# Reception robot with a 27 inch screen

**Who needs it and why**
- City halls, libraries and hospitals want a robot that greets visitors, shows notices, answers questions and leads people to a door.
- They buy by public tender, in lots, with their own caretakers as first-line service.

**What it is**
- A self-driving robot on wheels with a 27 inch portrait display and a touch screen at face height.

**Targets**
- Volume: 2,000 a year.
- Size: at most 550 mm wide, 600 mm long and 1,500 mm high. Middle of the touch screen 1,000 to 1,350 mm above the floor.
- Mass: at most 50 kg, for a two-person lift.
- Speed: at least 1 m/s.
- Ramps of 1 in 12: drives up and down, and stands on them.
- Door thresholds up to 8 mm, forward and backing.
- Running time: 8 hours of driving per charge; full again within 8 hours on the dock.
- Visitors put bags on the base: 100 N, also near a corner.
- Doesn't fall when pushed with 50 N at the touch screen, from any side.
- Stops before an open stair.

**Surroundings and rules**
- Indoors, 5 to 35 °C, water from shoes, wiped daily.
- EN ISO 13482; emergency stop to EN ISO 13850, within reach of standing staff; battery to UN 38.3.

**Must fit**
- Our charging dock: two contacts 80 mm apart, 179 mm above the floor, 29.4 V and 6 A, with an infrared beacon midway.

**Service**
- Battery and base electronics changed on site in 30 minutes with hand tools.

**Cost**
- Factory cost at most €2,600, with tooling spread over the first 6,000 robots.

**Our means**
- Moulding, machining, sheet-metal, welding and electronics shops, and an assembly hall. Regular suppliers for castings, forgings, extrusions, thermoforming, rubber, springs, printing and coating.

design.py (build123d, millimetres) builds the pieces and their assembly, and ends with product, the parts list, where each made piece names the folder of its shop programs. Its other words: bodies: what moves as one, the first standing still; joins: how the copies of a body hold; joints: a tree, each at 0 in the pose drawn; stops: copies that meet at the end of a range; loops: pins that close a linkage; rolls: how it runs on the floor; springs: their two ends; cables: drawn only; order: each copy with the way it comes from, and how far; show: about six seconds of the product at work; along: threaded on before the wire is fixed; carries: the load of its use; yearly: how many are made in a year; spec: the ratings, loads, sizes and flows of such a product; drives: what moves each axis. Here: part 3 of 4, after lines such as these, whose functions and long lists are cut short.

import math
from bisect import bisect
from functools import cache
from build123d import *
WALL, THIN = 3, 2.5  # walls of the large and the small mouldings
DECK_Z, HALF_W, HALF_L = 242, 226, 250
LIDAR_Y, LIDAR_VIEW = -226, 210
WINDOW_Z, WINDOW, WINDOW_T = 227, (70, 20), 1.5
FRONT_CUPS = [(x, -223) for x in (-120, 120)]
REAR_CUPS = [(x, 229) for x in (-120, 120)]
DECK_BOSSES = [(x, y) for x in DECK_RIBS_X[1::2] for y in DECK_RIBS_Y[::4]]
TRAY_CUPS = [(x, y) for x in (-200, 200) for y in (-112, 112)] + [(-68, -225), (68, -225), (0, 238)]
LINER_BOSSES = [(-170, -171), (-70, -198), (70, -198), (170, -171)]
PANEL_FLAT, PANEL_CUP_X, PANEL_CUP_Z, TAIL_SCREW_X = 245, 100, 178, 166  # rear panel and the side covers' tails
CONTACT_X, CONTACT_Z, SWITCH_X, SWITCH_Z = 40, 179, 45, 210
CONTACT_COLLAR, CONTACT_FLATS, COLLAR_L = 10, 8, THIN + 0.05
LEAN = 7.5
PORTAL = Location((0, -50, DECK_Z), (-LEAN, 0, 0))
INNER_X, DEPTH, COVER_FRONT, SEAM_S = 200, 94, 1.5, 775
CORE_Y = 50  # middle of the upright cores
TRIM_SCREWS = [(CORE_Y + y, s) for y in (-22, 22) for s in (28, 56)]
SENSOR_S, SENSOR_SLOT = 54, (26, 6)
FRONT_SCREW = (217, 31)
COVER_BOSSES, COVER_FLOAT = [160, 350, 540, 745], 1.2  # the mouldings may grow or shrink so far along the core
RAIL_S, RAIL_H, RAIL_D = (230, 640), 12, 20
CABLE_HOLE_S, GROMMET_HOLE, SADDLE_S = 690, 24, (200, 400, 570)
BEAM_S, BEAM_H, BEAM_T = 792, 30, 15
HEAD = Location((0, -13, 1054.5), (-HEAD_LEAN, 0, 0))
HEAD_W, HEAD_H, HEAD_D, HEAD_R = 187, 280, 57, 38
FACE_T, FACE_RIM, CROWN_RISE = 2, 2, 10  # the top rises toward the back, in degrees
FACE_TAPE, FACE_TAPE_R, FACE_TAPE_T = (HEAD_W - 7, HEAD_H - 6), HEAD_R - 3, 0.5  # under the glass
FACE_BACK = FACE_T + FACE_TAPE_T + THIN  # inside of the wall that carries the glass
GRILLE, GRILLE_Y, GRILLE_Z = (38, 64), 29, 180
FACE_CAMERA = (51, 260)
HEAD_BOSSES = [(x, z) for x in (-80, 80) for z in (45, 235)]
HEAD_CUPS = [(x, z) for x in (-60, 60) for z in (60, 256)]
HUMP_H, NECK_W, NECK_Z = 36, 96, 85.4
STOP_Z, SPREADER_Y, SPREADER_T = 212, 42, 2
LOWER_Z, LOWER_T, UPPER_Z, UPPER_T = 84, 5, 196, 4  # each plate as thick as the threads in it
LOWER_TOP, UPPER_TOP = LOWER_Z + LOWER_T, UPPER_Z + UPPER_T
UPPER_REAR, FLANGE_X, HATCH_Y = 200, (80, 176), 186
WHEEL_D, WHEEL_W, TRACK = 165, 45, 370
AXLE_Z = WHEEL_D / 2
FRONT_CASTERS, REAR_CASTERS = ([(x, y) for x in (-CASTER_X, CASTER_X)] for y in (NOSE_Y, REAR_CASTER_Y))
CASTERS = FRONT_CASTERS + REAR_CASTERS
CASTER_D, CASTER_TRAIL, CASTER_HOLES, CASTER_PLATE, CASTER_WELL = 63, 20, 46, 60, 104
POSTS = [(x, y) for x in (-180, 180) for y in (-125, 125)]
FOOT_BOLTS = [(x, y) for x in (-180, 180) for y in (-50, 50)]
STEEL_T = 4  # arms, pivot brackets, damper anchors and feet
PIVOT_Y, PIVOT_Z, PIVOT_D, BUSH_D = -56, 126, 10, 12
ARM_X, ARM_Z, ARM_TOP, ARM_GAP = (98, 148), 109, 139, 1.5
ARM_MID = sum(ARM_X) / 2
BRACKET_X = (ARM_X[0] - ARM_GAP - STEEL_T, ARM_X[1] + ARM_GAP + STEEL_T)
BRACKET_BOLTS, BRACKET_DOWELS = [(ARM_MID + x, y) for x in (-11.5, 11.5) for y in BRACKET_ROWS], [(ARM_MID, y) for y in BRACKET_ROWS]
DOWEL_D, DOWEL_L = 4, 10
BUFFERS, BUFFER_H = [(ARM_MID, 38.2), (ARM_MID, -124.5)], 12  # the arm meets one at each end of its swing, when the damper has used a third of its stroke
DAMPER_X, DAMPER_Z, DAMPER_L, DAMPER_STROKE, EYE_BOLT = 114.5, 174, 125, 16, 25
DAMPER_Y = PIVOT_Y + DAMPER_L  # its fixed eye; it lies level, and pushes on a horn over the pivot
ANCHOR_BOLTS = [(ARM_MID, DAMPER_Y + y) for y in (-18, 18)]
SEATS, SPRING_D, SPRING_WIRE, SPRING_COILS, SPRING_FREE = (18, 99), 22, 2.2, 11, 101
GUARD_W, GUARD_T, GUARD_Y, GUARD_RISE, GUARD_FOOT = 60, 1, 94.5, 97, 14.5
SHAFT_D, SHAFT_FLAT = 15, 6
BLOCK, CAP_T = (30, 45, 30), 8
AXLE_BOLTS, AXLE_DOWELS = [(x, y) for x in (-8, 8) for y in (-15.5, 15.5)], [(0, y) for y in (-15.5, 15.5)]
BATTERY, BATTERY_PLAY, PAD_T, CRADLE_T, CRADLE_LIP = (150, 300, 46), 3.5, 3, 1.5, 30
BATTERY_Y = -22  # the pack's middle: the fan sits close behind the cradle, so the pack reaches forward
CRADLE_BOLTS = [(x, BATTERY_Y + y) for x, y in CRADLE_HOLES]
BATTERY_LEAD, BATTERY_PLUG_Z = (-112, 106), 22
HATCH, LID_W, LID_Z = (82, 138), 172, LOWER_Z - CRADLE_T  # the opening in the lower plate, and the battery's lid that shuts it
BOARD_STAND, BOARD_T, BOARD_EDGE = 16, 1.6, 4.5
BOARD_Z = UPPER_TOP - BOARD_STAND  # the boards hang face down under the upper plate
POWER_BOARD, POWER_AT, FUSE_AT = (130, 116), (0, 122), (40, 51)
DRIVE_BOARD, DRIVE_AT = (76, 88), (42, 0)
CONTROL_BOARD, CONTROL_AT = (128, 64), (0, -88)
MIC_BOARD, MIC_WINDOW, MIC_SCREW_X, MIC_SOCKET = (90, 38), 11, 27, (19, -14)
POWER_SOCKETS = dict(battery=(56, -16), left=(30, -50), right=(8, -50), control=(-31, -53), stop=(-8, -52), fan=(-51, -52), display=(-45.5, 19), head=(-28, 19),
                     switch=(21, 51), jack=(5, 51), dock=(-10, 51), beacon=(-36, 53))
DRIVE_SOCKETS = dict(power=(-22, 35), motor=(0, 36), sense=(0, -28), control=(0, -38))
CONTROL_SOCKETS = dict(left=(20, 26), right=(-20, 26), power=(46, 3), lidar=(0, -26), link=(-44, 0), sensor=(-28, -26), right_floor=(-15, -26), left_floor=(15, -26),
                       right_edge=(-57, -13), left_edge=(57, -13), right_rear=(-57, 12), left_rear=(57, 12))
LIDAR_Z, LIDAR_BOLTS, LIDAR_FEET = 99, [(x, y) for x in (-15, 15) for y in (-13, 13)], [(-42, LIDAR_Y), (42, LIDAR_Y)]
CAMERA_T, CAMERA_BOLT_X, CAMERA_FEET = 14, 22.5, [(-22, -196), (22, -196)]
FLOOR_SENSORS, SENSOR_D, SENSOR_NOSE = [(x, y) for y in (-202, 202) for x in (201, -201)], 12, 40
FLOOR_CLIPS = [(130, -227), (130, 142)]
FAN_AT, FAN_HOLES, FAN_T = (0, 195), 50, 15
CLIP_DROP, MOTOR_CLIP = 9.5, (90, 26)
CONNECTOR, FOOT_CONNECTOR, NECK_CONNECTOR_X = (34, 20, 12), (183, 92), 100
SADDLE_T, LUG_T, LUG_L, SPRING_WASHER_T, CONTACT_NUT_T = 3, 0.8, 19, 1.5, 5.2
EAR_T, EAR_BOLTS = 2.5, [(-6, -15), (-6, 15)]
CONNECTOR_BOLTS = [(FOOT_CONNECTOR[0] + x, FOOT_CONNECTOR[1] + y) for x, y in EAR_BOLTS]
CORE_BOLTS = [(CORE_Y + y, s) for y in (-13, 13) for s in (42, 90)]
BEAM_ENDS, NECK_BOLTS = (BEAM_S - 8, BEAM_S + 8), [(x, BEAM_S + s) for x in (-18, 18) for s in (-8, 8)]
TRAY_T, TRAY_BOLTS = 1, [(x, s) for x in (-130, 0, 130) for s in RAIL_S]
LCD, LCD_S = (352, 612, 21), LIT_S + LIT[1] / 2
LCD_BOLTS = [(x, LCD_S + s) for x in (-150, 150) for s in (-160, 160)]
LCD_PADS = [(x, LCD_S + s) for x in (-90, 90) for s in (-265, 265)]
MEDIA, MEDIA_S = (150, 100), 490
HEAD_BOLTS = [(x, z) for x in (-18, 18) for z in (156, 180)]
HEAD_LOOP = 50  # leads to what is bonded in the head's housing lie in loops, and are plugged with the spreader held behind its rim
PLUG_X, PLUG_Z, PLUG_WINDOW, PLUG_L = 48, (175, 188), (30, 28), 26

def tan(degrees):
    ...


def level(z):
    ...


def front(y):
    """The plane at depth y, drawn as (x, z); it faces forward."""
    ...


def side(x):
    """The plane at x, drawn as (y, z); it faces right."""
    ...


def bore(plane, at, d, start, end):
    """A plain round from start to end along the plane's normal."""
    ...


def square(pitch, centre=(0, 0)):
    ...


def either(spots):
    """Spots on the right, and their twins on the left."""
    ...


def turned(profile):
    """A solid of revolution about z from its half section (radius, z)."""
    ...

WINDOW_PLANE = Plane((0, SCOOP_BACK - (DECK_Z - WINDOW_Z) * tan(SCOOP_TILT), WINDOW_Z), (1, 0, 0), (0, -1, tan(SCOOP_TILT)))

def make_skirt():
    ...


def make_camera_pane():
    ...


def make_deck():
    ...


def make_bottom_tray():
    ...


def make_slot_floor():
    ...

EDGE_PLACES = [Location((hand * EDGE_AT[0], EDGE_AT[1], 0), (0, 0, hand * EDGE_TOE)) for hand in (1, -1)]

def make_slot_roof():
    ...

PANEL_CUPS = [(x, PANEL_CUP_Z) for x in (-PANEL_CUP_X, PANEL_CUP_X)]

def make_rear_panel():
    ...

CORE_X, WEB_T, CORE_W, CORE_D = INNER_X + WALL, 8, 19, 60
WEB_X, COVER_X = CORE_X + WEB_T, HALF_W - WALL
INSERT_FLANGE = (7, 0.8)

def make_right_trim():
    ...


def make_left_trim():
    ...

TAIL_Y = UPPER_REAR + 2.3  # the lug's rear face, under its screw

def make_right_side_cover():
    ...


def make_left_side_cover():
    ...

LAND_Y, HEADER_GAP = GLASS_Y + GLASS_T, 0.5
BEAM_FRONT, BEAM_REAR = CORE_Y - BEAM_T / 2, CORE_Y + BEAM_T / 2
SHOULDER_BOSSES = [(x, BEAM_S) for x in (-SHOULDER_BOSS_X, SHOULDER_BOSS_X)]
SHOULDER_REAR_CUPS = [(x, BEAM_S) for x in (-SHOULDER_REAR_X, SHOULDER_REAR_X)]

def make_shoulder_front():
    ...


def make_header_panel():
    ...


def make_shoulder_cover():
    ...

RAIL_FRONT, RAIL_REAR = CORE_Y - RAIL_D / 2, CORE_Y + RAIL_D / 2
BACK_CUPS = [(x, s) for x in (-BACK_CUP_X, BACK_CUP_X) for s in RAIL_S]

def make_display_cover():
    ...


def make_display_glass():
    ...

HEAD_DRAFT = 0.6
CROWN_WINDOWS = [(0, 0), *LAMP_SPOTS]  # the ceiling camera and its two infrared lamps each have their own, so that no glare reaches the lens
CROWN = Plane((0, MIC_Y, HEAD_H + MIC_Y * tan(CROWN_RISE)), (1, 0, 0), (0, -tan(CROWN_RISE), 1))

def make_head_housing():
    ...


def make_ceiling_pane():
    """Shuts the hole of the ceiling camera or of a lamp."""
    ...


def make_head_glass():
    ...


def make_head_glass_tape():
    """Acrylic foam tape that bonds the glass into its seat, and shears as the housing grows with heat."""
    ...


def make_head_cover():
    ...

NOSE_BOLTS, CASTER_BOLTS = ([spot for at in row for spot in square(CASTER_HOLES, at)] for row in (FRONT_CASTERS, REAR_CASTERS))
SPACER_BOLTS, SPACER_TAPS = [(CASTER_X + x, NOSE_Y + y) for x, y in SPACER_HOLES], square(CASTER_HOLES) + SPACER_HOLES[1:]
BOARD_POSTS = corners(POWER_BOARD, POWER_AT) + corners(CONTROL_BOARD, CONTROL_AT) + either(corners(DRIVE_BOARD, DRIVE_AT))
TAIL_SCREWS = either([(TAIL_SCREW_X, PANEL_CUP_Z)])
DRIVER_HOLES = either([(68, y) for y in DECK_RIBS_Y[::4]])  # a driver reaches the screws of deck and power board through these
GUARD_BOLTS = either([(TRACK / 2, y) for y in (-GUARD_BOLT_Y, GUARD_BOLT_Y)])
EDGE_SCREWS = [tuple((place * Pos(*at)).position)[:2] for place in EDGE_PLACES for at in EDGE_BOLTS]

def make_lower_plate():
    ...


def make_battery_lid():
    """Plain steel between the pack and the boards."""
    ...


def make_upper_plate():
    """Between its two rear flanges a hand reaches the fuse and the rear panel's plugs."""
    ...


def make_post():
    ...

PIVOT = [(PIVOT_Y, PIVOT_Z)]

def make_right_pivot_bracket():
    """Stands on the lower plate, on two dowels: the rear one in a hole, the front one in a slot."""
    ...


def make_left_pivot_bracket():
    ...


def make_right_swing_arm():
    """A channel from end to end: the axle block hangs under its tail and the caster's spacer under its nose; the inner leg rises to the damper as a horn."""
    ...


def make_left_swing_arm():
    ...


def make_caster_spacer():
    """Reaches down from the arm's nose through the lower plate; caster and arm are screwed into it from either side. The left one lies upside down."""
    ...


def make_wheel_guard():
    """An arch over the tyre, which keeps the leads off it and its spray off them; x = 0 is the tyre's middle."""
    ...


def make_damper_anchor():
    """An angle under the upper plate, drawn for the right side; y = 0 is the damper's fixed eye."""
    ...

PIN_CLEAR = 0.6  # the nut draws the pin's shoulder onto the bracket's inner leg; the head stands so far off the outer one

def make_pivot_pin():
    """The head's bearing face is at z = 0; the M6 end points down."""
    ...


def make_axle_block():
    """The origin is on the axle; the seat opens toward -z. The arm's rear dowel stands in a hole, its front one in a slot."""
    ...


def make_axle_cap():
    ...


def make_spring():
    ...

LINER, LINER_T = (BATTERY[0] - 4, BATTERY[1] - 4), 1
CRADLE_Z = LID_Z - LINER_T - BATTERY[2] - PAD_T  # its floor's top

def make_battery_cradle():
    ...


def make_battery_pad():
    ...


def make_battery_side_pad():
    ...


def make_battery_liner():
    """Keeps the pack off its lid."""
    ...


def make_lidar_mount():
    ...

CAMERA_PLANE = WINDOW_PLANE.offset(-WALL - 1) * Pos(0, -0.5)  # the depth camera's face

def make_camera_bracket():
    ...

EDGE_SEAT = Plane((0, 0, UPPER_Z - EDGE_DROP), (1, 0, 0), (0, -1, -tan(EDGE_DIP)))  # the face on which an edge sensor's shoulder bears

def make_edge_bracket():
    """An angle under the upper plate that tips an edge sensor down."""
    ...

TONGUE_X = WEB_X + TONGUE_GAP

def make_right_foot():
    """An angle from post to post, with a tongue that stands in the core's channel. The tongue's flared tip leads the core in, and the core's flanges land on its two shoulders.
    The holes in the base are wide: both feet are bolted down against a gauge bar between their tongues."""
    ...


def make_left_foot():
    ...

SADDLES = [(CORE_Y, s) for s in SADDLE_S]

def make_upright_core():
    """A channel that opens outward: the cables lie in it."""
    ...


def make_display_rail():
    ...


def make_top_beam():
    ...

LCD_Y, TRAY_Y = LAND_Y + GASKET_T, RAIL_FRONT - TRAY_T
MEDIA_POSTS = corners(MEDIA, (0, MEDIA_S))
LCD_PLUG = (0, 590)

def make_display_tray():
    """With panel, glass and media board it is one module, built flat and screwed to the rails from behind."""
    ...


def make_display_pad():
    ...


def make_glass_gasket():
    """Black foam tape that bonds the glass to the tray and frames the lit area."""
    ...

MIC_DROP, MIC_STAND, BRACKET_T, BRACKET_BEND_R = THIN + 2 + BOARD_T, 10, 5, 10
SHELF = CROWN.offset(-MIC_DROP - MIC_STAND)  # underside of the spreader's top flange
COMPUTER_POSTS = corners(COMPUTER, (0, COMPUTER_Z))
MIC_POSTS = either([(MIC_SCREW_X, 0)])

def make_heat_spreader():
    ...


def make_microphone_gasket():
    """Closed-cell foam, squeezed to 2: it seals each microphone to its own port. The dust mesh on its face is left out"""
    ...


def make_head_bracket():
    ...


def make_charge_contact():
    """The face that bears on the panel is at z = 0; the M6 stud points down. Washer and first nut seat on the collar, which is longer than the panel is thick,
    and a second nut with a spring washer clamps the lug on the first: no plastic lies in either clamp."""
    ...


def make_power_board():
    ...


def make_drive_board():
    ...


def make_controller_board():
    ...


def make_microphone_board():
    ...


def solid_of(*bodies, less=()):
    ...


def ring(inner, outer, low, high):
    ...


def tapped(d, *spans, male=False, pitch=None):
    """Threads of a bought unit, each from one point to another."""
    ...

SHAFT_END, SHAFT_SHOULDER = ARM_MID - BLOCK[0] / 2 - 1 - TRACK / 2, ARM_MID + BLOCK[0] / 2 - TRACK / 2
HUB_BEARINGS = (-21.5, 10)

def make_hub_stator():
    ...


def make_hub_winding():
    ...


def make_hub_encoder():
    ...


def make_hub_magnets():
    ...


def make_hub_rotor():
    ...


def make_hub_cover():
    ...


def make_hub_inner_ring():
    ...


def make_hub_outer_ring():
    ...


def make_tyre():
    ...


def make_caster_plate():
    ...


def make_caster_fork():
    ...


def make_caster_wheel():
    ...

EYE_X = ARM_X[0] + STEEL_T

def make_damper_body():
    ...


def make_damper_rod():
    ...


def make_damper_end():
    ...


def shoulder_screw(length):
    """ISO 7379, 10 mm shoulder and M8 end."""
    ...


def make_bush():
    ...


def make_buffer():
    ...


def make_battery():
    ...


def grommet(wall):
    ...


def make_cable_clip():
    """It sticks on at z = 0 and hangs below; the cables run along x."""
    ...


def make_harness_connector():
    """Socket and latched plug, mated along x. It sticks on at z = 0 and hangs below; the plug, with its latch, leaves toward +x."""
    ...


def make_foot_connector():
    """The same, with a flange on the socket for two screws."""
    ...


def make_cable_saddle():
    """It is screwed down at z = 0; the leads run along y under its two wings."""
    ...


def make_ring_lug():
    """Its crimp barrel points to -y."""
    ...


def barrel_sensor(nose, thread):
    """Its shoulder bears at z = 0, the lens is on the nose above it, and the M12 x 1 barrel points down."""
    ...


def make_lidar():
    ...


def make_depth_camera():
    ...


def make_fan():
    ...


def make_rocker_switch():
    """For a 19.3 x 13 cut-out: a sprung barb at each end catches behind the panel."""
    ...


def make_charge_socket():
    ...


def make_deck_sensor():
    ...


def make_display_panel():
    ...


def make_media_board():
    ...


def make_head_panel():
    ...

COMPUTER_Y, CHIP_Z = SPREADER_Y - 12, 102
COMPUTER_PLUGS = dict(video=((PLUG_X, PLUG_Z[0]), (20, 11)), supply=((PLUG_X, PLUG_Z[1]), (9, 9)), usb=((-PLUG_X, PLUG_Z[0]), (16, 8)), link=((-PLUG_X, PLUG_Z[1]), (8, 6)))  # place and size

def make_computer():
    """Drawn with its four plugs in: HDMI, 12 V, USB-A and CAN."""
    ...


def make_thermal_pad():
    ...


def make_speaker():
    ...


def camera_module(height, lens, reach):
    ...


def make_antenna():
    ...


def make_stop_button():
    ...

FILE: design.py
# ---------------------------------------------------------------- standard fasteners
def hexagon(across, low, high):
    with BuildPart() as prism:
        with BuildSketch(level(low)):
            RegularPolygon(across / 2, 6, major_radius=False)
        extrude(amount=high - low)
    return prism.part


def button_screw(d, length):
    head, high, key = {3: (5.7, 1.65, 2), 4: (7.6, 2.2, 2.5), 5: (9.5, 2.75, 3), 6: (10.5, 3.3, 4)}[d]
    dome = [(0.7 * key, high), (0.42 * head, 0.55 * high), (head / 2, 0.15 * high), (head / 2, 0)]
    return solid_of(turned([(0, high), *dome, (d / 2, 0), (d / 2, -length), (0, -length)]), less=[hexagon(key, 0.35 * high, 5)])


def cap_screw(d, length):
    head = {4: 7, 5: 8.5, 6: 10}[d]
    return solid_of(turned([(0, d), (head / 2, d), (head / 2, 0), (d / 2, 0), (d / 2, -length), (0, -length)]), less=[hexagon(d - 1, d / 2, 8)])


def sunk_screw(d, length, head=None):
    head = head or 2.24 * d
    return solid_of(turned([(0, 0), (head / 2, 0), (d / 2, (d - head) / 2), (d / 2, -length), (0, -length)]), less=[hexagon(d / 2 + 0.5, -0.44 * d, 1)])


def tapping_screw(length):
    return solid_of(turned([(0, 3.5), (2.6, 3.5), (4, 2), (4, 0), (2.1, 0), (2.1, 3.4 - length), (0.4, -length), (0, -length)]))


def nut(d, across, high, collar=0):
    return solid_of(hexagon(across, 0, high), *([ring(1, 0.46 * across, high, high + collar)] if collar else []), less=[bore(level(0), (0, 0), d, -1, 12)])


def make_dowel():
    radius = DOWEL_D / 2
    return solid_of(turned([(0, 0), (radius - 0.4, 0), (radius, 0.4), (radius, DOWEL_L - 0.4), (radius - 0.4, DOWEL_L), (0, DOWEL_L)]))


def make_insert():
    """The flange bears on the core's web, across its wide hole."""
    return solid_of(ring(1.5, 2, -6.8, 0), ring(1.5, INSERT_FLANGE[0] / 2, -INSERT_FLANGE[1], 0))


def standoff(length):
    return solid_of(ring(1.5, 2.1, 0, length))


# ---------------------------------------------------------------- places
def on(plane, spots, flip=False):
    """Places on a plane, with z along its normal or against it."""
    return [plane.location * Pos(*at) * Rot(X=180 * flip) for at in spots]


def sideways(x, spots, outward=True):
    """Places (y, z) at +x and at -x, with z pointing away from the middle or toward it."""
    return [place for hand in (1, -1) for place in on(side(hand * x), spots, flip=(hand > 0) != outward)]


HANDS = (("right", 1), ("left", -1))
HUBS = [Plane((hand * TRACK / 2, 0, AXLE_Z), (0, 0, -1), (hand, 0, 0)).location for _, hand in HANDS]
DAMPERS = [Plane((hand * DAMPER_X, DAMPER_Y, DAMPER_Z), (hand, 0, 0), (0, -1, 0)).location for _, hand in HANDS]
SPACERS = [Location((*FRONT_CASTERS[0], ARM_Z), (0, 180, 0)), Pos(*FRONT_CASTERS[1], LOWER_Z)]
TURNS = [Rot(Z=90 - 90 * hand) for _, hand in HANDS]
EYES, CAP_Z = [(DAMPER_Y, DAMPER_Z), (PIVOT_Y, DAMPER_Z)], AXLE_Z - SHAFT_FLAT - CAP_T
AXLE_SCREWS, ARM_DOWELS = (either([(ARM_MID + x, y) for x, y in at]) for at in (AXLE_BOLTS, AXLE_DOWELS))
CRADLE_WALLS = [Pos(0, BATTERY_Y) * Rot(Z=turn) * Plane((BATTERY[k % 2] / 2 + BATTERY_PLAY, 0, CRADLE_Z + 16), (0, 1, 0), (-1, 0, 0)).location for k, turn in enumerate(range(0, 360, 90))]
DOCK_SENSOR = Location((0, PANEL_FLAT, CONTACT_Z), (-90, 0, 0))
FLOOR_THREAD, DOCK_THREAD = 16, 14
CHEEK_X = HEAD_W / 2 - THIN - (HEAD_D - GRILLE_Y) * tan(HEAD_DRAFT)
CHEEKS = [HEAD * Plane((hand * CHEEK_X, GRILLE_Y, 0), (tan(HEAD_DRAFT), hand, 0), (hand, -tan(HEAD_DRAFT), 0)).location for _, hand in HANDS]
MIC_PLANE = CROWN.offset(-MIC_DROP)
MEDIA_Y, WASHER_T = TRAY_Y + 10, 1.6
CONTACTS, LUG_Y = either([(CONTACT_X, CONTACT_Z)]), PANEL_FLAT - COLLAR_L - WASHER_T - CONTACT_NUT_T
EDGE_SENSORS = [place * EDGE_SEAT.location for place in EDGE_PLACES]


def face_down(at):
    return Location((*at, BOARD_Z), (0, 180, 0))


if __name__ == "__main__":
    stator, winding, encoder, magnets = make_hub_stator(), make_hub_winding(), make_hub_encoder(), make_hub_magnets()
    rotor, hub_cover, inner_ring, outer_ring, tyre = make_hub_rotor(), make_hub_cover(), make_hub_inner_ring(), make_hub_outer_ring(), make_tyre()
    caster_plate, caster_fork, caster_wheel = make_caster_plate(), make_caster_fork(), make_caster_wheel()
    damper_body, damper_rod, damper_end, spring = make_damper_body(), make_damper_rod(), make_damper_end(), make_spring()
    post, pin, axle_block, axle_cap, bush, buffer = make_post(), make_pivot_pin(), make_axle_block(), make_axle_cap(), make_bush(), make_buffer()
    core, rail, drive_board, contact = make_upright_core(), make_display_rail(), make_drive_board(), make_charge_contact()
    battery_pad, display_pad, speaker, antenna = make_battery_pad(), make_display_pad(), make_speaker(), make_antenna()
    button_screw, cap_screw, sunk_screw, tapping_screw, nut, standoff, shoulder_screw = map(cache, (button_screw, cap_screw, sunk_screw, tapping_screw, nut, standoff, shoulder_screw))
    insert, clinch_nut = make_insert(), solid_of(ring(2, 2.7, -0.9, 0), ring(2, 3.95, 0, 2))
    lid_nut, clip = solid_of(ring(1.5, 2.1, -0.9, 0), ring(1.5, 3.15, 0, 1.5)), make_cable_clip()
    anchor, dowel, side_pad, connector, floor_sensor = make_damper_anchor(), make_dowel(), make_battery_side_pad(), make_harness_connector(), barrel_sensor(SENSOR_NOSE, FLOOR_THREAD)
    spacer, guard, edge_bracket, edge_sensor = make_caster_spacer(), make_wheel_guard(), make_edge_bracket(), barrel_sensor(3, FLOOR_THREAD)
    foot_connector, saddle, lug, ceiling_pane = make_foot_connector(), make_cable_saddle(), make_ring_lug(), make_ceiling_pane()
    assembly = Compound(children=[
        make_lower_plate(),  # Lower plate-1
        make_upper_plate(),  # Upper plate-1
        *[place * post for place in on(level(LOWER_TOP), POSTS)],  # Post
        *[Pos(*at) * caster_plate for at in CASTERS],  # Caster plate
        *[Pos(*at) * caster_fork for at in CASTERS],  # Caster fork
        *[Location((x, y + CASTER_TRAIL, CASTER_D / 2), (0, 90, 0)) * caster_wheel for x, y in CASTERS],  # Caster wheel
        make_right_pivot_bracket(),  # Right pivot bracket-1
        make_left_pivot_bracket(),  # Left pivot bracket-1
        make_right_swing_arm(),  # Right swing arm-1
        make_left_swing_arm(),  # Left swing arm-1
        *[place * bush for place in sideways(ARM_X[1], PIVOT) + sideways(ARM_X[0], PIVOT, False)],  # Bush
        *[place * pin for place in sideways(BRACKET_X[1] + PIN_CLEAR, PIVOT)],  # Pivot pin
        *[place * buffer for place in on(level(LOWER_TOP), either(BUFFERS))],  # Buffer
        *[place * spacer for place in SPACERS],  # Caster spacer
        *[Pos(hand * TRACK / 2, 0) * guard for _, hand in HANDS],  # Wheel guard

        *[Pos(hand * ARM_MID, 0, AXLE_Z) * axle_block for _, hand in HANDS],  # Axle block
        *[Pos(hand * ARM_MID, 0, CAP_Z) * axle_cap for _, hand in HANDS],  # Axle cap
        *[place * dowel for place in on(level(LOWER_Z), either(BRACKET_DOWELS)) + on(level(ARM_Z + STEEL_T), ARM_DOWELS, True)],  # Dowel
        *[Pos(0, DAMPER_Y) * turn * anchor for turn in TURNS],  # Damper anchor
        *[hub * stator for hub in HUBS],  # Hub stator
        *[hub * winding for hub in HUBS],  # Hub winding
        *[hub * encoder for hub in HUBS],  # Hub encoder
        *[hub * Pos(Z=z) * inner_ring for hub in HUBS for z in HUB_BEARINGS],  # Hub inner ring
        *[hub * Pos(Z=z) * outer_ring for hub in HUBS for z in HUB_BEARINGS],  # Hub outer ring
        *[hub * magnets for hub in HUBS],  # Hub magnets
        *[hub * rotor for hub in HUBS],  # Hub rotor
        *[hub * hub_cover for hub in HUBS],  # Hub cover
        *[hub * tyre for hub in HUBS],  # Tyre
        *[place * damper_body for place in DAMPERS],  # Damper body
        *[place * damper_rod for place in DAMPERS],  # Damper rod
        *[place * damper_end for place in DAMPERS],  # Damper end
        *[place * Pos(Z=SEATS[0]) * spring for place in DAMPERS],  # Spring
        Pos(0, BATTERY_Y) * make_battery_cradle(),  # Battery cradle-1
        *[Pos(0, BATTERY_Y + y, CRADLE_Z) * battery_pad for y in (-110, 110)],  # Battery pad
        Pos(0, BATTERY_Y, CRADLE_Z + PAD_T) * make_battery(),  # Battery-1
        *[wall * side_pad for wall in CRADLE_WALLS],  # Battery side pad
        Pos(0, BATTERY_Y, LID_Z - LINER_T) * make_battery_liner(),  # Battery liner-1
        Pos(0, BATTERY_Y) * make_battery_lid(),  # Battery lid-1
        face_down(POWER_AT) * make_power_board(),  # Power board-1
        *[face_down(at) * drive_board for at in either([DRIVE_AT])],  # Drive board
        face_down(CONTROL_AT) * make_controller_board(),  # Controller board-1
        make_lidar_mount(),  # Lidar mount-1
        Pos(0, LIDAR_Y, LIDAR_Z) * make_lidar(),  # Lidar-1
        make_camera_bracket(),  # Camera bracket-1
        Plane(CAMERA_PLANE).location * make_depth_camera(),  # Depth camera-1
        *[place * floor_sensor for place in on(level(LOWER_Z), FLOOR_SENSORS, True)],  # Floor sensor
        *[place * edge_bracket for place in EDGE_PLACES],  # Edge bracket
        *[place * edge_sensor for place in EDGE_SENSORS],  # Edge sensor
        DOCK_SENSOR * barrel_sensor(3, DOCK_THREAD),  # Dock sensor-1
        Pos(*FAN_AT, LOWER_Z - FAN_T) * make_fan(),  # Fan-1
        *[place * Rot(Z=90) * clip for place in on(level(UPPER_Z), either([MOTOR_CLIP]))],  # Cable clip
        *[place * clip for place in on(level(LOWER_TOP), either(FLOOR_CLIPS), True)],  # Floor clip
        *[PORTAL * place * saddle for place in sideways(WEB_X, SADDLES)],  # Cable saddle
        *[place * turn * foot_connector for place, turn in zip(on(level(UPPER_Z), either([FOOT_CONNECTOR])), TURNS)],  # Foot connector
        *[PORTAL * place * turn * connector for place, turn in zip(on(level(BEAM_S - BEAM_H / 2), either([(NECK_CONNECTOR_X, CORE_Y)])), TURNS[::-1])],  # Neck connector
        Pos(*BATTERY_LEAD, LOWER_Z) * grommet(LOWER_T),  # Plate grommet-1
        *[PORTAL * place * grommet(WEB_T) for place in sideways(CORE_X, [(CORE_Y, CABLE_HOLE_S)])],  # Core grommet
        make_slot_floor(),  # Slot floor-1
        make_slot_roof(),  # Slot roof-1
        make_skirt(),  # Skirt-1
        WINDOW_PLANE.offset(-WINDOW_T).location * make_camera_pane(),  # Camera pane-1
        make_deck(),  # Deck-1
        make_bottom_tray(),  # Bottom tray-1
        make_rear_panel(),  # Rear panel-1
        *[place * contact for place in on(front(PANEL_FLAT), CONTACTS, True)],  # Charge contact
        Location((SWITCH_X, PANEL_FLAT, SWITCH_Z), (-90, 0, 0)) * make_rocker_switch(),  # Power switch-1
        Location((-SWITCH_X, PANEL_FLAT, SWITCH_Z), (-90, 0, 0)) * make_charge_socket(),  # Charge socket-1
        make_right_foot(),  # Right foot-1
        make_left_foot(),  # Left foot-1
        *[PORTAL * Location((hand * CORE_X, CORE_Y, 0), (0, 0, 90 - 90 * hand)) * core for _, hand in HANDS],  # Upright core
        *[PORTAL * Pos(0, CORE_Y, s) * rail for s in RAIL_S],  # Display rail
        PORTAL * Pos(0, CORE_Y, BEAM_S) * make_top_beam(),  # Top beam-1
        PORTAL * make_right_trim(),  # Right trim-1
        PORTAL * make_left_trim(),  # Left trim-1
        PORTAL * side(-CORE_X).location * Pos(CORE_Y, SENSOR_S) * make_deck_sensor(),  # Deck sensor-1
        PORTAL * make_right_side_cover(),  # Right side cover-1
        PORTAL * make_left_side_cover(),  # Left side cover-1
        PORTAL * make_display_tray(),  # Display tray-1
        *[PORTAL * place * display_pad for place in on(front(TRAY_Y), LCD_PADS)],  # Display pad
        PORTAL * make_display_panel(),  # Display panel-1
        PORTAL * front(LCD_Y).location * make_glass_gasket(),  # Glass gasket-1
        PORTAL * make_display_glass(),  # Display glass-1
        PORTAL * Location((0, MEDIA_Y, MEDIA_S), (90, 180, 0)) * make_media_board(),  # Media board-1
        PORTAL * make_display_cover(),  # Display cover-1
        PORTAL * make_shoulder_front(),  # Shoulder front-1
        PORTAL * make_shoulder_cover(),  # Shoulder cover-1
        PORTAL * front(LAND_Y).location * make_header_panel(),  # Header panel-1
        HEAD * make_head_bracket(),  # Head bracket-1
        HEAD * make_head_housing(),  # Head housing-1
        HEAD * front(FACE_T + FACE_TAPE_T).location * make_head_glass_tape(),  # Head glass tape-1
        HEAD * make_head_glass(),  # Head glass-1
        HEAD * make_head_panel(),  # Head panel-1
        HEAD * make_heat_spreader(),  # Heat spreader-1
        HEAD * make_computer(),  # Computer-1
        HEAD * make_thermal_pad(),  # Thermal pad-1
        HEAD * MIC_PLANE.location * make_microphone_board(),  # Microphone board-1
        HEAD * MIC_PLANE.offset(BOARD_T).location * make_microphone_gasket(),  # Microphone gasket-1
        *[HEAD * place * ceiling_pane for place in on(CROWN.offset(-WINDOW_T), CROWN_WINDOWS)],  # Ceiling pane
        HEAD * SHELF.offset(SPREADER_T).location * camera_module(6, 9, 11),  # Ceiling camera-1
        HEAD * front(FACE_BACK + 5).location * Pos(*FACE_CAMERA) * camera_module(5, 6, 7.8),  # Face camera-1
        *[cheek * Pos(0, GRILLE_Z) * speaker for cheek in CHEEKS],  # Speaker
        *[cheek * Pos(0, 115) * antenna for cheek in CHEEKS],  # Antenna
        HEAD * front(FACE_BACK).location * Location((0, 11), (0, 0, 90)) * antenna,  # Antenna-3
        HEAD * make_head_cover(),  # Head cover-1
        HEAD * Location((0, HEAD_D + HUMP_H, STOP_Z), (-90, 0, 0)) * make_stop_button(),  # Stop button-1
        HEAD * Location((0, HEAD_D + HUMP_H - THIN, STOP_Z), (90, 0, 0)) * solid_of(ring(11, 14, 0, 5)),  # Stop button nut-1
        *[place * standoff(BOARD_STAND) for place in on(level(UPPER_TOP), BOARD_POSTS, True)],  # Board standoff
        *[place * button_screw(3, 6) for place in on(level(BOARD_Z - BOARD_T), BOARD_POSTS, True)],  # Board screw
        *[place * button_screw(5, 8) for place in on(level(LOWER_Z - 2.5), CASTER_BOLTS, True)],  # Caster screw
        *[place * button_screw(5, 12) for place in on(level(LOWER_Z - 2.5), NOSE_BOLTS, True)],  # Nose screw
        *[place * button_screw(5, 12) for place in on(level(ARM_Z + STEEL_T), either(SPACER_BOLTS))],  # Spacer screw
        *[place * button_screw(5, 10) for place in on(level(LOWER_TOP + STEEL_T), either(BRACKET_BOLTS))],  # Bracket screw
        *[place * button_screw(4, 6) for place in on(level(LOWER_TOP + GUARD_T), GUARD_BOLTS)],  # Guard screw
        *[place * button_screw(4, 6) for place in on(level(UPPER_Z - 2), EDGE_SCREWS, True)],  # Edge screw
        *[place * Location((0, 0, -2), (180, 0, 0)) * nut(SENSOR_D, 18, 6) for place in EDGE_SENSORS],  # Edge nut
        *[place * button_screw(3, 6) for place in on(level(UPPER_Z - EAR_T), either(CONNECTOR_BOLTS), True)],  # Connector screw
        *[PORTAL * place * button_screw(4, 10) for place in sideways(WEB_X + SADDLE_T, SADDLES)],  # Saddle screw
        *[place * nut(6, 10, 5.2, 1.8) for place in sideways(BRACKET_X[0], PIVOT, False)],  # Pivot nut
        *[place * cap_screw(4, 45) for place in on(level(CAP_Z), AXLE_SCREWS, True)],  # Axle screw
        *[place * button_screw(4, 8) for place in on(level(UPPER_Z - STEEL_T), either(ANCHOR_BOLTS), True)],  # Anchor screw
        *[place * shoulder_screw(EYE_BOLT) for place in sideways(EYE_X + EYE_BOLT, EYES[:1])],  # Anchor bolt
        *[place * shoulder_screw(EYE_BOLT) for place in sideways(EYE_X + EYE_BOLT, EYES[1:])],  # Horn bolt
        *[place * nut(8, 13, 6.8, 2.4) for eye in EYES for place in sideways(ARM_X[0], [eye], False)],  # Damper nut
        *[place * nut(SENSOR_D, 18, 6) for place in on(level(LOWER_TOP), FLOOR_SENSORS) + on(front(PANEL_FLAT - THIN), [(0, CONTACT_Z)])],  # Sensor nut
        *[place * button_screw(6, 16) for place in on(level(LOWER_Z), POSTS, True)],  # Lower post screw
        *[place * cap_screw(6, 20) for place in on(level(UPPER_TOP + STEEL_T), POSTS)],  # Upper post screw
        *[place * cap_screw(6, 16) for place in on(level(UPPER_TOP + STEEL_T), FOOT_BOLTS)],  # Foot screw
        *[place * nut(6, 10, 5.2, 1.8) for place in on(level(UPPER_Z), FOOT_BOLTS, True)],  # Foot nut
        *[place * button_screw(3, 6) for place in on(level(LIDAR_Z - 2), [(x, LIDAR_Y + y) for x, y in LIDAR_BOLTS], True)],  # Lidar screw
        *[place * button_screw(4, 6) for place in on(level(LOWER_Z - 2), LIDAR_FEET, True) + on(level(UPPER_TOP + 2), CAMERA_FEET)],  # Mount screw
        *[place * button_screw(3, 6) for place in on(Plane(CAMERA_PLANE).offset(-CAMERA_T - 2), either([(CAMERA_BOLT_X, 0)]), True)],  # Camera screw
        *[place * button_screw(4, 20) for place in on(level(LOWER_Z - FAN_T), square(FAN_HOLES, FAN_AT), True)],  # Fan screw
        *[place * tapping_screw(50) for place in on(level(UPPER_TOP), LINER_BOSSES)],  # Liner screw
        *[place * button_screw(4, 8) for place in on(level(UPPER_TOP + THIN), FRONT_CUPS) + on(level(LOWER_TOP + THIN), REAR_CUPS)],  # Skirt screw
        *[place * tapping_screw(38) for place in on(level(UPPER_Z), DECK_BOSSES, True)],  # Deck screw
        *[place * button_screw(5, 8) for place in on(level(LID_Z - CRADLE_T), CRADLE_BOLTS, True)],  # Cradle screw
        *[place * button_screw(4, 8) for place in on(level(LOWER_Z - THIN), TRAY_CUPS, True)],  # Bottom screw
        *[place * button_screw(4, 8) for place in on(front(UPPER_REAR + THIN), PANEL_CUPS, True)],  # Panel screw
        *[place * button_screw(4, 8) for place in on(front(TAIL_Y), TAIL_SCREWS, True)],  # Tail screw
        *[place * solid_of(ring(3.2, 6, 0, WASHER_T)) for place in on(front(PANEL_FLAT - COLLAR_L), CONTACTS)],  # Contact washer
        *[place * nut(6, 10, CONTACT_NUT_T) for y in (LUG_Y + CONTACT_NUT_T, LUG_Y - LUG_T - SPRING_WASHER_T) for place in on(front(y), CONTACTS)],  # Contact nut
        *[place * lug for place in on(front(LUG_Y), CONTACTS)],  # Ring lug
        *[place * solid_of(ring(3.2, 7, 0, SPRING_WASHER_T)) for place in on(front(LUG_Y - LUG_T), CONTACTS)],  # Lug washer
        *[place * nut(8, 13, 4) for place in on(front(PANEL_FLAT - THIN), [(-SWITCH_X, SWITCH_Z)])],  # Socket nut
        *[PORTAL * place * sunk_screw(4, 10) for place in sideways(INNER_X, TRIM_SCREWS, False)],  # Trim screw
        *[PORTAL * place * button_screw(6, 20) for place in sideways(WEB_X, [(CORE_Y, s) for s in RAIL_S + BEAM_ENDS])],  # Frame screw
        *[PORTAL * place * button_screw(6, 10) for place in sideways(TONGUE_X + STEEL_T, CORE_BOLTS)],  # Core screw
        *[PORTAL * place * insert for place in sideways(WEB_X, [(CORE_Y, s) for s in COVER_BOSSES], False)],  # Insert
        *[PORTAL * place * button_screw(3, 16) for place in sideways(INNER_X, [(CORE_Y, s) for s in COVER_BOSSES], False)],  # Cover screw
        *[PORTAL * place * sunk_screw(3, 12, 6) for place in on(front(0.2), either([FRONT_SCREW]))],  # Front screw
        *[PORTAL * place * clinch_nut for place in on(front(TRAY_Y), TRAY_BOLTS)],  # Tray nut
        *[PORTAL * place * button_screw(4, 25) for place in on(front(RAIL_REAR), TRAY_BOLTS, True)],  # Tray screw
        *[PORTAL * place * button_screw(4, 6) for place in on(front(RAIL_FRONT), LCD_BOLTS, True)],  # Display screw
        *[PORTAL * place * standoff(10) for place in on(front(TRAY_Y), MEDIA_POSTS, True)],  # Media standoff
        *[PORTAL * place * button_screw(3, 6) for place in on(front(MEDIA_Y + BOARD_T), MEDIA_POSTS, True)],  # Media screw
        *[PORTAL * place * button_screw(4, 10) for place in on(front(RAIL_REAR + THIN), BACK_CUPS, True)],  # Back screw
        *[PORTAL * place * tapping_screw(38) for place in on(front(BEAM_REAR), SHOULDER_BOSSES, True)],  # Collar screw
        *[PORTAL * place * button_screw(4, 10) for place in on(front(BEAM_REAR + THIN), SHOULDER_REAR_CUPS, True)],  # Shoulder screw
        *[PORTAL * place * cap_screw(5, 16) for place in on(front(BEAM_REAR + BRACKET_T), NECK_BOLTS, True)],  # Neck screw
        *[HEAD * place * tapping_screw(38) for place in on(front(SPREADER_Y + SPREADER_T), HEAD_BOSSES, True)],  # Spreader screw
        *[HEAD * place * button_screw(3, 6) for place in on(front(SPREADER_Y + SPREADER_T), COMPUTER_POSTS, True)],  # Computer screw
        *[HEAD * place * clinch_nut for place in on(front(SPREADER_Y), HEAD_BOLTS)],  # Clinch nut
        *[HEAD * place * lid_nut for place in on(front(SPREADER_Y), HEAD_CUPS)],  # Lid nut
        *[HEAD * place * button_screw(4, 10) for place in on(front(SPREADER_Y + SPREADER_T + BRACKET_T), HEAD_BOLTS, True)],  # Head screw
        *[HEAD * place * standoff(MIC_STAND) for place in on(SHELF, MIC_POSTS)],  # Microphone standoff
        *[HEAD * place * button_screw(3, 6) for place in on(MIC_PLANE.offset(BOARD_T), MIC_POSTS)],  # Microphone screw
        *[HEAD * place * button_screw(3, 6) for place in on(front(SPREADER_Y + SPREADER_T + 2), HEAD_CUPS, True)],  # Lid screw
    ])


# ---------------------------------------------------------------- harness
def spots(frame, *points):
    return [(frame * Pos(*p)).position for p in points]


def lead(d, colour, *points, first="frame"):
    """A cable through points, with its corners rounded; its first end lies on the body named."""
    points = [Vector(p) for p in points]
    runs = [b - a for a, b in zip(points, points[1:])]
    through = [[first, points[0], runs[0].normalized()]]
    for corner, a, b in zip(points[1:], runs, runs[1:]):
        cut = min(3.3 * d * tan(a.get_angle(b) / 2), 0.49 * a.length * (2 if a is runs[0] else 1), 0.49 * b.length * (2 if b is runs[-1] else 1))
        through += [["frame", corner - a.normalized() * cut, a.normalized()], ["frame", corner + b.normalized() * cut, b.normalized()]]
    through.append(["frame", points[-1], runs[-1].normalized()])
    if first != "frame":
        del through[1]
    return {"d": d, "finish": f"{colour} rubber", "through": [[body, list(p), list(way)] for body, p, way in through]}


def plug(centre, socket, height):
    """From a board's socket straight down to a height."""
    x, y = centre[0] - socket[0], centre[1] + socket[1]
    return [(x, y, BOARD_Z - BOARD_T - 6), (x, y, height)]


def power(name, height):
    return plug(POWER_AT, POWER_SOCKETS[name], height)


def control(name, height):
    return plug(CONTROL_AT, CONTROL_SOCKETS[name], height)


def drive(hand, name, height):
    return plug((hand * DRIVE_AT[0], DRIVE_AT[1]), DRIVE_SOCKETS[name], height)


LANE_X, CLIP_Z, PIN_Z, PIN_S = COVER_X - 2.4, UPPER_Z - CLIP_DROP, UPPER_Z - CONNECTOR[2] / 2, BEAM_S - BEAM_H / 2 - CONNECTOR[2] / 2
HELD_X = WEB_X + 2.4  # a lead under a saddle


def to_the_foot(hand, pin, height):
    """Under the boards at a height, and up into the socket of a foot connector."""
    x, y = FOOT_CONNECTOR[0] - CONNECTOR[0] / 2, FOOT_CONNECTOR[1] + pin
    return [(hand * (x - 22), y, height), (hand * (x - 22), y, PIN_Z), (hand * x, y, PIN_Z)]


def from_the_foot(hand, pin, lane):
    """From a foot connector's plug, forward outside the wheel guard and above it, to a lane of the core's channel."""
    x, y, z = FOOT_CONNECTOR[0] + CONNECTOR[0] / 2, FOOT_CONNECTOR[1] + pin, PIN_Z + pin
    below = PORTAL.position.Y + lane / math.cos(math.radians(LEAN)) + (z - DECK_Z) * tan(LEAN)
    return [(hand * x, y, PIN_Z), (hand * LANE_X, y, z), (hand * LANE_X, below, z)]


def up_the_upright(hand, pin, lane, across):
    """Up the core's channel under its saddles, and in through its grommet behind the display."""
    hole, s, low, high = CORE_Y + across, CABLE_HOLE_S + 3, SADDLE_S[0], SADDLE_S[-1]
    held = [(hand * x, lane, at) for x, at in ((LANE_X, low - 50), (HELD_X, low - 15), (HELD_X, high + 15), (LANE_X, high + 50))]
    return from_the_foot(hand, pin, lane) + spots(PORTAL, *held, (hand * LANE_X, hole, s - 35), (hand * LANE_X, hole, s), (hand * 150, hole, s))


def neck_pin(across):
    return CORE_Y + across, PIN_S - 0.8 * across


def to_the_neck(hand, across):
    """From the grommet up to the socket of a neck connector."""
    return spots(PORTAL, (hand * 150, *neck_pin(across)), (hand * (NECK_CONNECTOR_X + CONNECTOR[0] / 2), *neck_pin(across)))


def up_the_neck(x, y, s=PIN_S):
    """In front of the beam, and up beside the head bracket."""
    return spots(PORTAL, (x, y - 42, s), (x, y - 42, 835)) + spots(HEAD, (x, y, 72), (x, y, 140))


def from_the_neck(x, y, across):
    """The head's own lead, from a neck connector's plug."""
    end = math.copysign(NECK_CONNECTOR_X - CONNECTOR[0] / 2, x)
    return spots(PORTAL, (end, *neck_pin(across)), (0.8 * end, *neck_pin(across))) + up_the_neck(x, y, neck_pin(across)[1])


def to_computer(name, y):
    (x, z), _ = COMPUTER_PLUGS[name]
    return spots(HEAD, (x, y, z), (x, COMPUTER_Y + BOARD_T + 5 + PLUG_L, z))


def from_the_hub(hand, y, dx, socket, height):
    """Out of the hollow shaft, up in a free length that follows the arm, through the motor's clip, and to its drive board."""
    x, clip = hand * (MOTOR_CLIP[0] + dx), MOTOR_CLIP[1]
    return [(hand * (TRACK / 2 + SHAFT_END), y, AXLE_Z), (x, y, AXLE_Z), (x, y - 8, AXLE_Z + 50), (x, y, CLIP_Z), (x, clip + 24, CLIP_Z), (x, clip + 24, height),
            *drive(hand, socket, height)[::-1]]


def past_the_arm(x, y, pin, height):
    """From y back along the inside of the left arm, and behind its tail to the foot connector."""
    return [(x, y, height), (x, FOOT_CONNECTOR[1] + pin, height), *to_the_foot(-1, pin, height)]


def from_the_floor(sensor, clip):
    """From a floor sensor, inward through its clip on the lower plate."""
    hand, (x, y), z = math.copysign(1, sensor[0]), clip, LOWER_TOP + CLIP_DROP
    return [(*sensor, LOWER_Z + FLOOR_THREAD), (*sensor, z + 12), (hand * (x + 46), y + math.copysign(6, sensor[1] - y), z + 8), (hand * (x + 16), y, z), (hand * (x - 40), y, z)]


def to_the_panel(name, low, across, rise, x, y, z):
    """From the power board's rear edge to a part in the rear panel; it hangs low, so that the panel can be held off while it is plugged."""
    return [*power(name, low), (across, rise, low), (across, rise, z), (x, rise, z), (x, y, z)]


def in_the_head(d, *points):
    return lead(d, "black", *spots(HEAD, *points))


def cheek_loop(hand, y, z):
    """From a socket at the computer's edge forward to depth y, down, and up again nearer the cheek."""
    near, far = hand * 55, hand * 70
    return [(near, COMPUTER_Y, z), (near, y, z), (near, y, z - HEAD_LOOP), (far, y, z - HEAD_LOOP), (far, y, z)]

def harness():
    pack_z, (x, y) = CRADLE_Z + PAD_T + BATTERY_PLUG_Z, BATTERY_LEAD
    camera = spots(Plane(CAMERA_PLANE).location, (-38, 0, -7), (-62, 0, -7))
    cables = [
        lead(7, "red", (-BATTERY[0] / 2 - 4, y, pack_z), (x, y, pack_z), (x, y, 116), *power("battery", 116)[::-1]),
        lead(5, "grey", *power("control", 128), *control("power", 128)[::-1]),
        lead(3, "black", (0, LIDAR_Y + 22, 124), *control("lidar", 124)[::-1]),
        lead(2, "black", (FAN_AT[0] + 30, DRIVER_HOLES[1][1], LOWER_Z - 9), (*DRIVER_HOLES[1], LOWER_Z - 9), (*DRIVER_HOLES[1], 120), *power("fan", 120)[::-1]),
        lead(4, "red", *to_the_panel("switch", 134, 12, 208, SWITCH_X, PANEL_FLAT - 17, SWITCH_Z)),
        lead(4, "red", *to_the_panel("jack", 146, -12, 208, -SWITCH_X, PANEL_FLAT - 13, SWITCH_Z)),
        lead(3, "grey", *to_the_panel("beacon", 146, 60, 216, 0, PANEL_FLAT - DOCK_THREAD, CONTACT_Z)),
        # The base's harness, as far as the foot connectors
        lead(4.5, "red", *power("display", 150), *to_the_foot(1, 4, 150)),
        lead(4.5, "red", *power("head", 144), *to_the_foot(1, -4, 144)),
        lead(4, "grey", *control("link", 146), *past_the_arm(-76, -60, -7, 146)),
        lead(3.5, "blue", *camera, (-110, -170, 214), (-110, -115, 214), (-110, -115, 180), *past_the_arm(-72, -85, -2.5, 156)),
        lead(2, "grey", *control("sensor", 122), *past_the_arm(-68, -45, 2, 122)),
        lead(4, "yellow", *power("stop", 126), *to_the_foot(-1, 6.5, 126)),
        # The portal's harness, from the foot connectors to the neck connectors
        lead(4.5, "red", *up_the_upright(1, 4, 71, 4), *spots(PORTAL, (52, 54, CABLE_HOLE_S + 3), (45, 66, 668), (45, 66, 618), (45, 55, 585), (45, 55, MEDIA_S + 50))),
        lead(4.5, "red", *up_the_upright(1, -4, 29, -4), *to_the_neck(1, -4)),
        lead(4, "grey", *up_the_upright(-1, -7, 29, -4.5), *to_the_neck(-1, -4.5)),
        lead(3.5, "blue", *up_the_upright(-1, -2.5, 40, 0), *to_the_neck(-1, 0)),
        lead(4, "yellow", *up_the_upright(-1, 6.5, 71, 4.5), *to_the_neck(-1, 4.5)),
        lead(2, "grey", *from_the_foot(-1, 2, CORE_Y), *spots(PORTAL, (-LANE_X, CORE_Y, SENSOR_S), (-WEB_X, CORE_Y, SENSOR_S))),
        # The head's leads; the video lead is plugged into the media board
        lead(4.5, "red", *from_the_neck(37, 78, -4), *to_computer("supply", 85)),
        lead(4, "grey", *from_the_neck(-37, 78, -4.5), *to_computer("link", 85)),
        lead(3.5, "blue", *from_the_neck(-37, 72, 0), *to_computer("usb", 78)),
        lead(4, "yellow", *from_the_neck(-37, 66.5, 4.5), *spots(HEAD, (-28, 66.5, 165), (-28, 66.5, STOP_Z), (-10, 66.5, STOP_Z))),
        lead(4, "black", *spots(PORTAL, (-45, 55, MEDIA_S + 50), (-45, 62, 600), (-45, 70, 665), (35, 70, 665), (37, 52, 744)), *up_the_neck(37, 70), *to_computer("video", 78)),
        lead(3, "grey", *spots(PORTAL, (0, 55, MEDIA_S + 50), (0, 55, LCD_PLUG[1]), (0, LCD_Y + LCD[2] + 4, LCD_PLUG[1]))),
        in_the_head(1.5, (30, COMPUTER_Y, 110), (30, 24, 110), (30, 24, 60 - HEAD_LOOP / 2), (30, 13, 60 - HEAD_LOOP / 2), (30, 13, 60), (30, FACE_T + 5, 60)),
        in_the_head(1.5, (50, COMPUTER_Y, 195), (50, 20, 195), (51 - HEAD_LOOP / 2, 20, 195), (51 - HEAD_LOOP / 2, 20, FACE_CAMERA[1]), (51, 20, FACE_CAMERA[1]),
                    (51, FACE_BACK + 5, FACE_CAMERA[1])),
        lead(1.5, "black", *spots(HEAD, (18, COMPUTER_Y, 198), (18, 20, 198), (18, 10, 250)), *spots(HEAD * MIC_PLANE.location, (18, -22, -14), (*MIC_SOCKET, -3))),
        lead(1.5, "black", *spots(HEAD, (0, COMPUTER_Y, 200), (0, 21, 200), (0, 9.5, 252)), *spots(HEAD * SHELF.location, (0, -20, 5), (0, -7, 5))),
        in_the_head(1.1, (0, COMPUTER_Y, 85), (0, 16, 85), (-HEAD_LOOP / 2, 16, 85), (-HEAD_LOOP / 2, 16, 11), (0, 16, 11), (0, FACE_BACK + 0.6, 11)),
    ]
    for k, (name, hand) in enumerate(HANDS):
        arm, edge = f"{name} arm", spots(EDGE_SENSORS[k], (0, 0, -FLOOR_THREAD), (0, 0, -FLOOR_THREAD - 14))
        dock = plug(POWER_AT, (POWER_SOCKETS["dock"][0] - 2 * hand, POWER_SOCKETS["dock"][1]), 140)
        cables += [
            lead(5, "red", *power(name, 148), *drive(hand, "power", 148)[::-1]),
            lead(4.5, "grey", *control(name, 152), *drive(hand, "control", 152)[::-1]),
            lead(5, "black", *from_the_hub(hand, 1.5, -1.5, "motor", 138), first=arm),
            lead(3, "black", *from_the_hub(hand, -2.6, 3, "sense", 132), first=arm),
            lead(3, "grey", *from_the_floor(FLOOR_SENSORS[k], FLOOR_CLIPS[0]), (hand * 40, -180, 116), *control(f"{name}_floor", 116)[::-1]),
            lead(3, "grey", *from_the_floor(FLOOR_SENSORS[k + 2], FLOOR_CLIPS[1]), (hand * 74, 110, 102), (hand * 74, -40, 102), *control(f"{name}_rear", 102)[::-1]),
            lead(3, "grey", *edge, (hand * 80, -125, 160), *control(f"{name}_edge", 160)[::-1]),
            lead(2.5, "red" if hand > 0 else "black", *dock, (hand * 30, 205, 140), (hand * CONTACT_X, LUG_Y - 26, 140), (hand * CONTACT_X, LUG_Y - 20, 153), (hand * CONTACT_X, LUG_Y - 2, 153),
                 (hand * CONTACT_X, LUG_Y - 2, CONTACT_Z - LUG_L + 2)),
            in_the_head(2, *cheek_loop(hand, 18, GRILLE_Z), (hand * (CHEEK_X - 12), 18, GRILLE_Z)),
            in_the_head(1.1, *cheek_loop(hand, 25, 115), (hand * (CHEEK_X - 0.7), 25, 115)),
        ]
    return cables


# ---------------------------------------------------------------- the product
def copies(name, last, first=1):
    return [f"{name}-{k}" for k in range(first, last + 1)]


def share(name, each, k):
    """The copies of a piece that belong to the right (k = 0) or the left side."""
    return copies(name, each * (k + 1), each * k + 1)


def put(what, way, travel=40):
    return {"put": [what] if isinstance(what, str) else what, "from": list(way), "travel": travel}


def group(name, first, *steps):
    return {"group": name, "steps": [{"put": [first] if isinstance(first, str) else first}, *steps]}


def made(name, material, finish):
    return {name: {"folder": name.lower().replace(" ", "_"), "material": material, "finish": finish}}


def bought(what, *names, **more):
    return {name: {"bought": what, **more} for name in names}


ABOVE, BELOW, AHEAD, BEHIND = Vector(0, 0, 1), Vector(0, 0, -1), Vector(0, -1, 0), Vector(0, 1, 0)
PORTAL_UP, PORTAL_BACK = Plane(PORTAL).z_dir, Plane(PORTAL).y_dir
HEAD_BACKWARD, CROWN_UP = Plane(HEAD).y_dir, Plane(HEAD * CROWN.location).z_dir
GREY, SILVER, WHITE, BLACK, ZINC = "#6b737a paint", "#a9b0b8 paint", "#f1f3f6 plastic", "#141517 plastic", "zinc steel"
HUB_MOTOR = "6.5 inch brushless hub motor 24 V 150 W with Hall sensors, encoder and 6002 bearings"
HUB_FIXED, HUB_TURNING = (("Hub stator", 1), ("Hub winding", 1), ("Hub encoder", 1), ("Hub inner ring", 2)), (("Hub rotor", 1), ("Hub magnets", 1), ("Hub cover", 1), ("Tyre", 1), ("Hub outer ring", 2))
CASTER, DAMPER, TOUCH = "swivel plate caster 63 mm, 50 kg", "hydraulic damper 125 mm, stroke 32, with spring seat", "10.1 inch touch display with cover glass, 3 W"

pieces = {
    **made("Skirt", "ABS", GREY), **made("Deck", "ABS", "#4b5258 plastic"), **made("Bottom tray", "ABS", BLACK),
    **made("Slot floor", "ABS", BLACK), **made("Slot roof", "ABS", BLACK), **made("Display cover", "ABS", BLACK),
    **made("Rear panel", "PC-ABS", WHITE), **made("Right side cover", "PC-ABS", WHITE), **made("Left side cover", "PC-ABS", WHITE),
    **made("Shoulder cover", "PC-ABS", WHITE), **made("Head cover", "PC-ABS", WHITE), **made("Head housing", "PC-ABS", SILVER),
    **made("Right trim", "PC-ABS", GREY), **made("Left trim", "PC-ABS", GREY), **made("Shoulder front", "PC-ABS", GREY),
    **made("Camera pane", "acrylic", "#141517 clear"), **made("Ceiling pane", "acrylic", "#141517 clear"), **made("Header panel", "acrylic", BLACK),
    **made("Lower plate", "mild steel S235", ZINC), **made("Upper plate", "mild steel S235", ZINC), **made("Axle cap", "mild steel S235", ZINC),
    **made("Right pivot bracket", "mild steel S235", ZINC), **made("Left pivot bracket", "mild steel S235", ZINC),
    **made("Right swing arm", "mild steel S235", ZINC), **made("Left swing arm", "mild steel S235", ZINC),
    **made("Right foot", "mild steel S235", ZINC), **made("Left foot", "mild steel S235", ZINC), **made("Head bracket", "structural steel S355", ZINC),
    **made("Battery cradle", "steel DC01", ZINC), **made("Lidar mount", "steel DC01", ZINC), **made("Camera bracket", "steel DC01", ZINC), **made("Display tray", "steel DC01", ZINC),
    **made("Battery lid", "steel DC01", ZINC), **made("Damper anchor", "mild steel S235", ZINC),
    **made("Wheel guard", "steel DC01", ZINC), **made("Edge bracket", "steel DC01", ZINC), **made("Caster spacer", "aluminium 6061-T6", "aluminium"),
    **made("Post", "aluminium 6063-T6", "aluminium"), **made("Upright core", "aluminium 6063-T6", "aluminium"),
    **made("Display rail", "aluminium 6063-T6", "aluminium"), **made("Top beam", "aluminium 6063-T6", "aluminium"),
    **made("Axle block", "aluminium 6061-T6", "aluminium"), **made("Heat spreader", "aluminium 5052-H32", "aluminium"),
    **made("Pivot pin", "steel C45", "steel"), **made("Charge contact", "brass C360", "nickel"), **made("Spring", "spring steel", "steel"),
    **made("Battery pad", "foam", "black foam"), **made("Battery liner", "foam", "black foam"), **made("Display pad", "foam", "black foam"), **made("Glass gasket", "foam", "black foam"),
    **made("Battery side pad", "foam", "black foam"), **made("Microphone gasket", "foam", "black foam"), **made("Head glass tape", "foam", "black foam"),
    **made("Power board", "FR4", "green plastic"), **made("Drive board", "FR4", "green plastic"),
    **made("Controller board", "FR4", "green plastic"), **made("Microphone board", "FR4", "green plastic"),
    **bought(HUB_MOTOR, "Hub stator", finish="steel", material="steel", grams=900),
    **bought(HUB_MOTOR, "Hub winding", finish="copper", material="copper", grams=380),
    **bought(HUB_MOTOR, "Hub encoder", finish="green plastic", grams=15),
    **bought(HUB_MOTOR, "Hub inner ring", finish="steel", material="steel", grams=10),
    **bought(HUB_MOTOR, "Hub outer ring", finish="steel", material="steel", grams=20),
    **bought(HUB_MOTOR, "Hub magnets", finish="nickel", material="steel", grams=430),
    **bought(HUB_MOTOR, "Hub rotor", finish="black paint", material="aluminium", grams=350),
    **bought(HUB_MOTOR, "Hub cover", finish="black paint", material="aluminium", grams=190),
    **bought(HUB_MOTOR, "Tyre", finish="black rubber", material="rubber", grams=320),
    **bought(CASTER, "Caster plate", finish=ZINC, material="steel", grams=110),
    **bought(CASTER, "Caster fork", finish=ZINC, material="steel", grams=100),
    **bought(CASTER, "Caster wheel", finish="dark grey plastic", material="PA6", grams=70),
    **bought(DAMPER, "Damper body", finish="black paint", material="aluminium", grams=52),
    **bought(DAMPER, "Damper rod", finish="chrome", material="steel", grams=16, threads=tapped(6, ((0, 0, SEATS[1] - 4), (0, 0, SEATS[1] + 10)), male=True)),
    **bought("M6 rod eye with spring seat", "Damper end", finish="black paint", material="aluminium", grams=22, threads=tapped(6, ((0, 0, SEATS[1] - 4), (0, 0, SEATS[1] + 13)))),
    **bought("ISO 7379 shoulder screw 10 x 25, M8", "Anchor bolt", "Horn bolt", finish="blackened steel", material="steel", threads=tapped(8, ((0, 0, -EYE_BOLT), (0, 0, -EYE_BOLT - 13)), male=True)),
    **bought("flanged polymer bush 10 x 12 x 6", "Bush", finish="dark grey plastic", material="acetal (POM)"),
    **bought("rubber buffer 15 x 12 with M4 stud", "Buffer", finish="black rubber", material="rubber", grams=5, threads=tapped(4, ((0, 0, 0), (0, 0, -6)), male=True)),
    **bought("lithium battery pack 7S7P of 21700 cells, 25.2 V 35 Ah, with protection board, thermistor and UN 38.3 certificate", "Battery", finish="blue plastic", grams=4550),
    **bought("2D lidar 5 V 2 W", "Lidar", finish=BLACK, grams=130, threads=tapped(3, *(((x, y, 0), (x, y, 7)) for x, y in LIDAR_BOLTS))),
    **bought("USB depth camera 5 V 2.5 W", "Depth camera", finish=BLACK, grams=45, threads=tapped(3, *(((x, 0, -CAMERA_T), (x, 0, 7 - CAMERA_T)) for x in (-CAMERA_BOLT_X, CAMERA_BOLT_X)))),
    **bought("fan 60 x 15, 5 V 1 W", "Fan", finish=BLACK, grams=40),
    **bought("snap-in rocker switch 21 x 15, 30 V 6 A", "Power switch", finish=BLACK, material="PA6", grams=5), **bought("JACK 5.5x2.1", "Charge socket"),
    **bought("infrared proximity sensor 5 V", "Deck sensor", finish=BLACK, grams=4),
    **bought("infrared drop sensor 5 V, M12 x 1", "Floor sensor", finish=BLACK, grams=15, threads=tapped(SENSOR_D, ((0, 0, 0), (0, 0, -FLOOR_THREAD)), male=True, pitch=1)),
    **bought("infrared dock receiver with range finder 5 V, M12 x 1", "Dock sensor", finish=BLACK, grams=6, threads=tapped(SENSOR_D, ((0, 0, 0), (0, 0, -DOCK_THREAD)), male=True, pitch=1)),
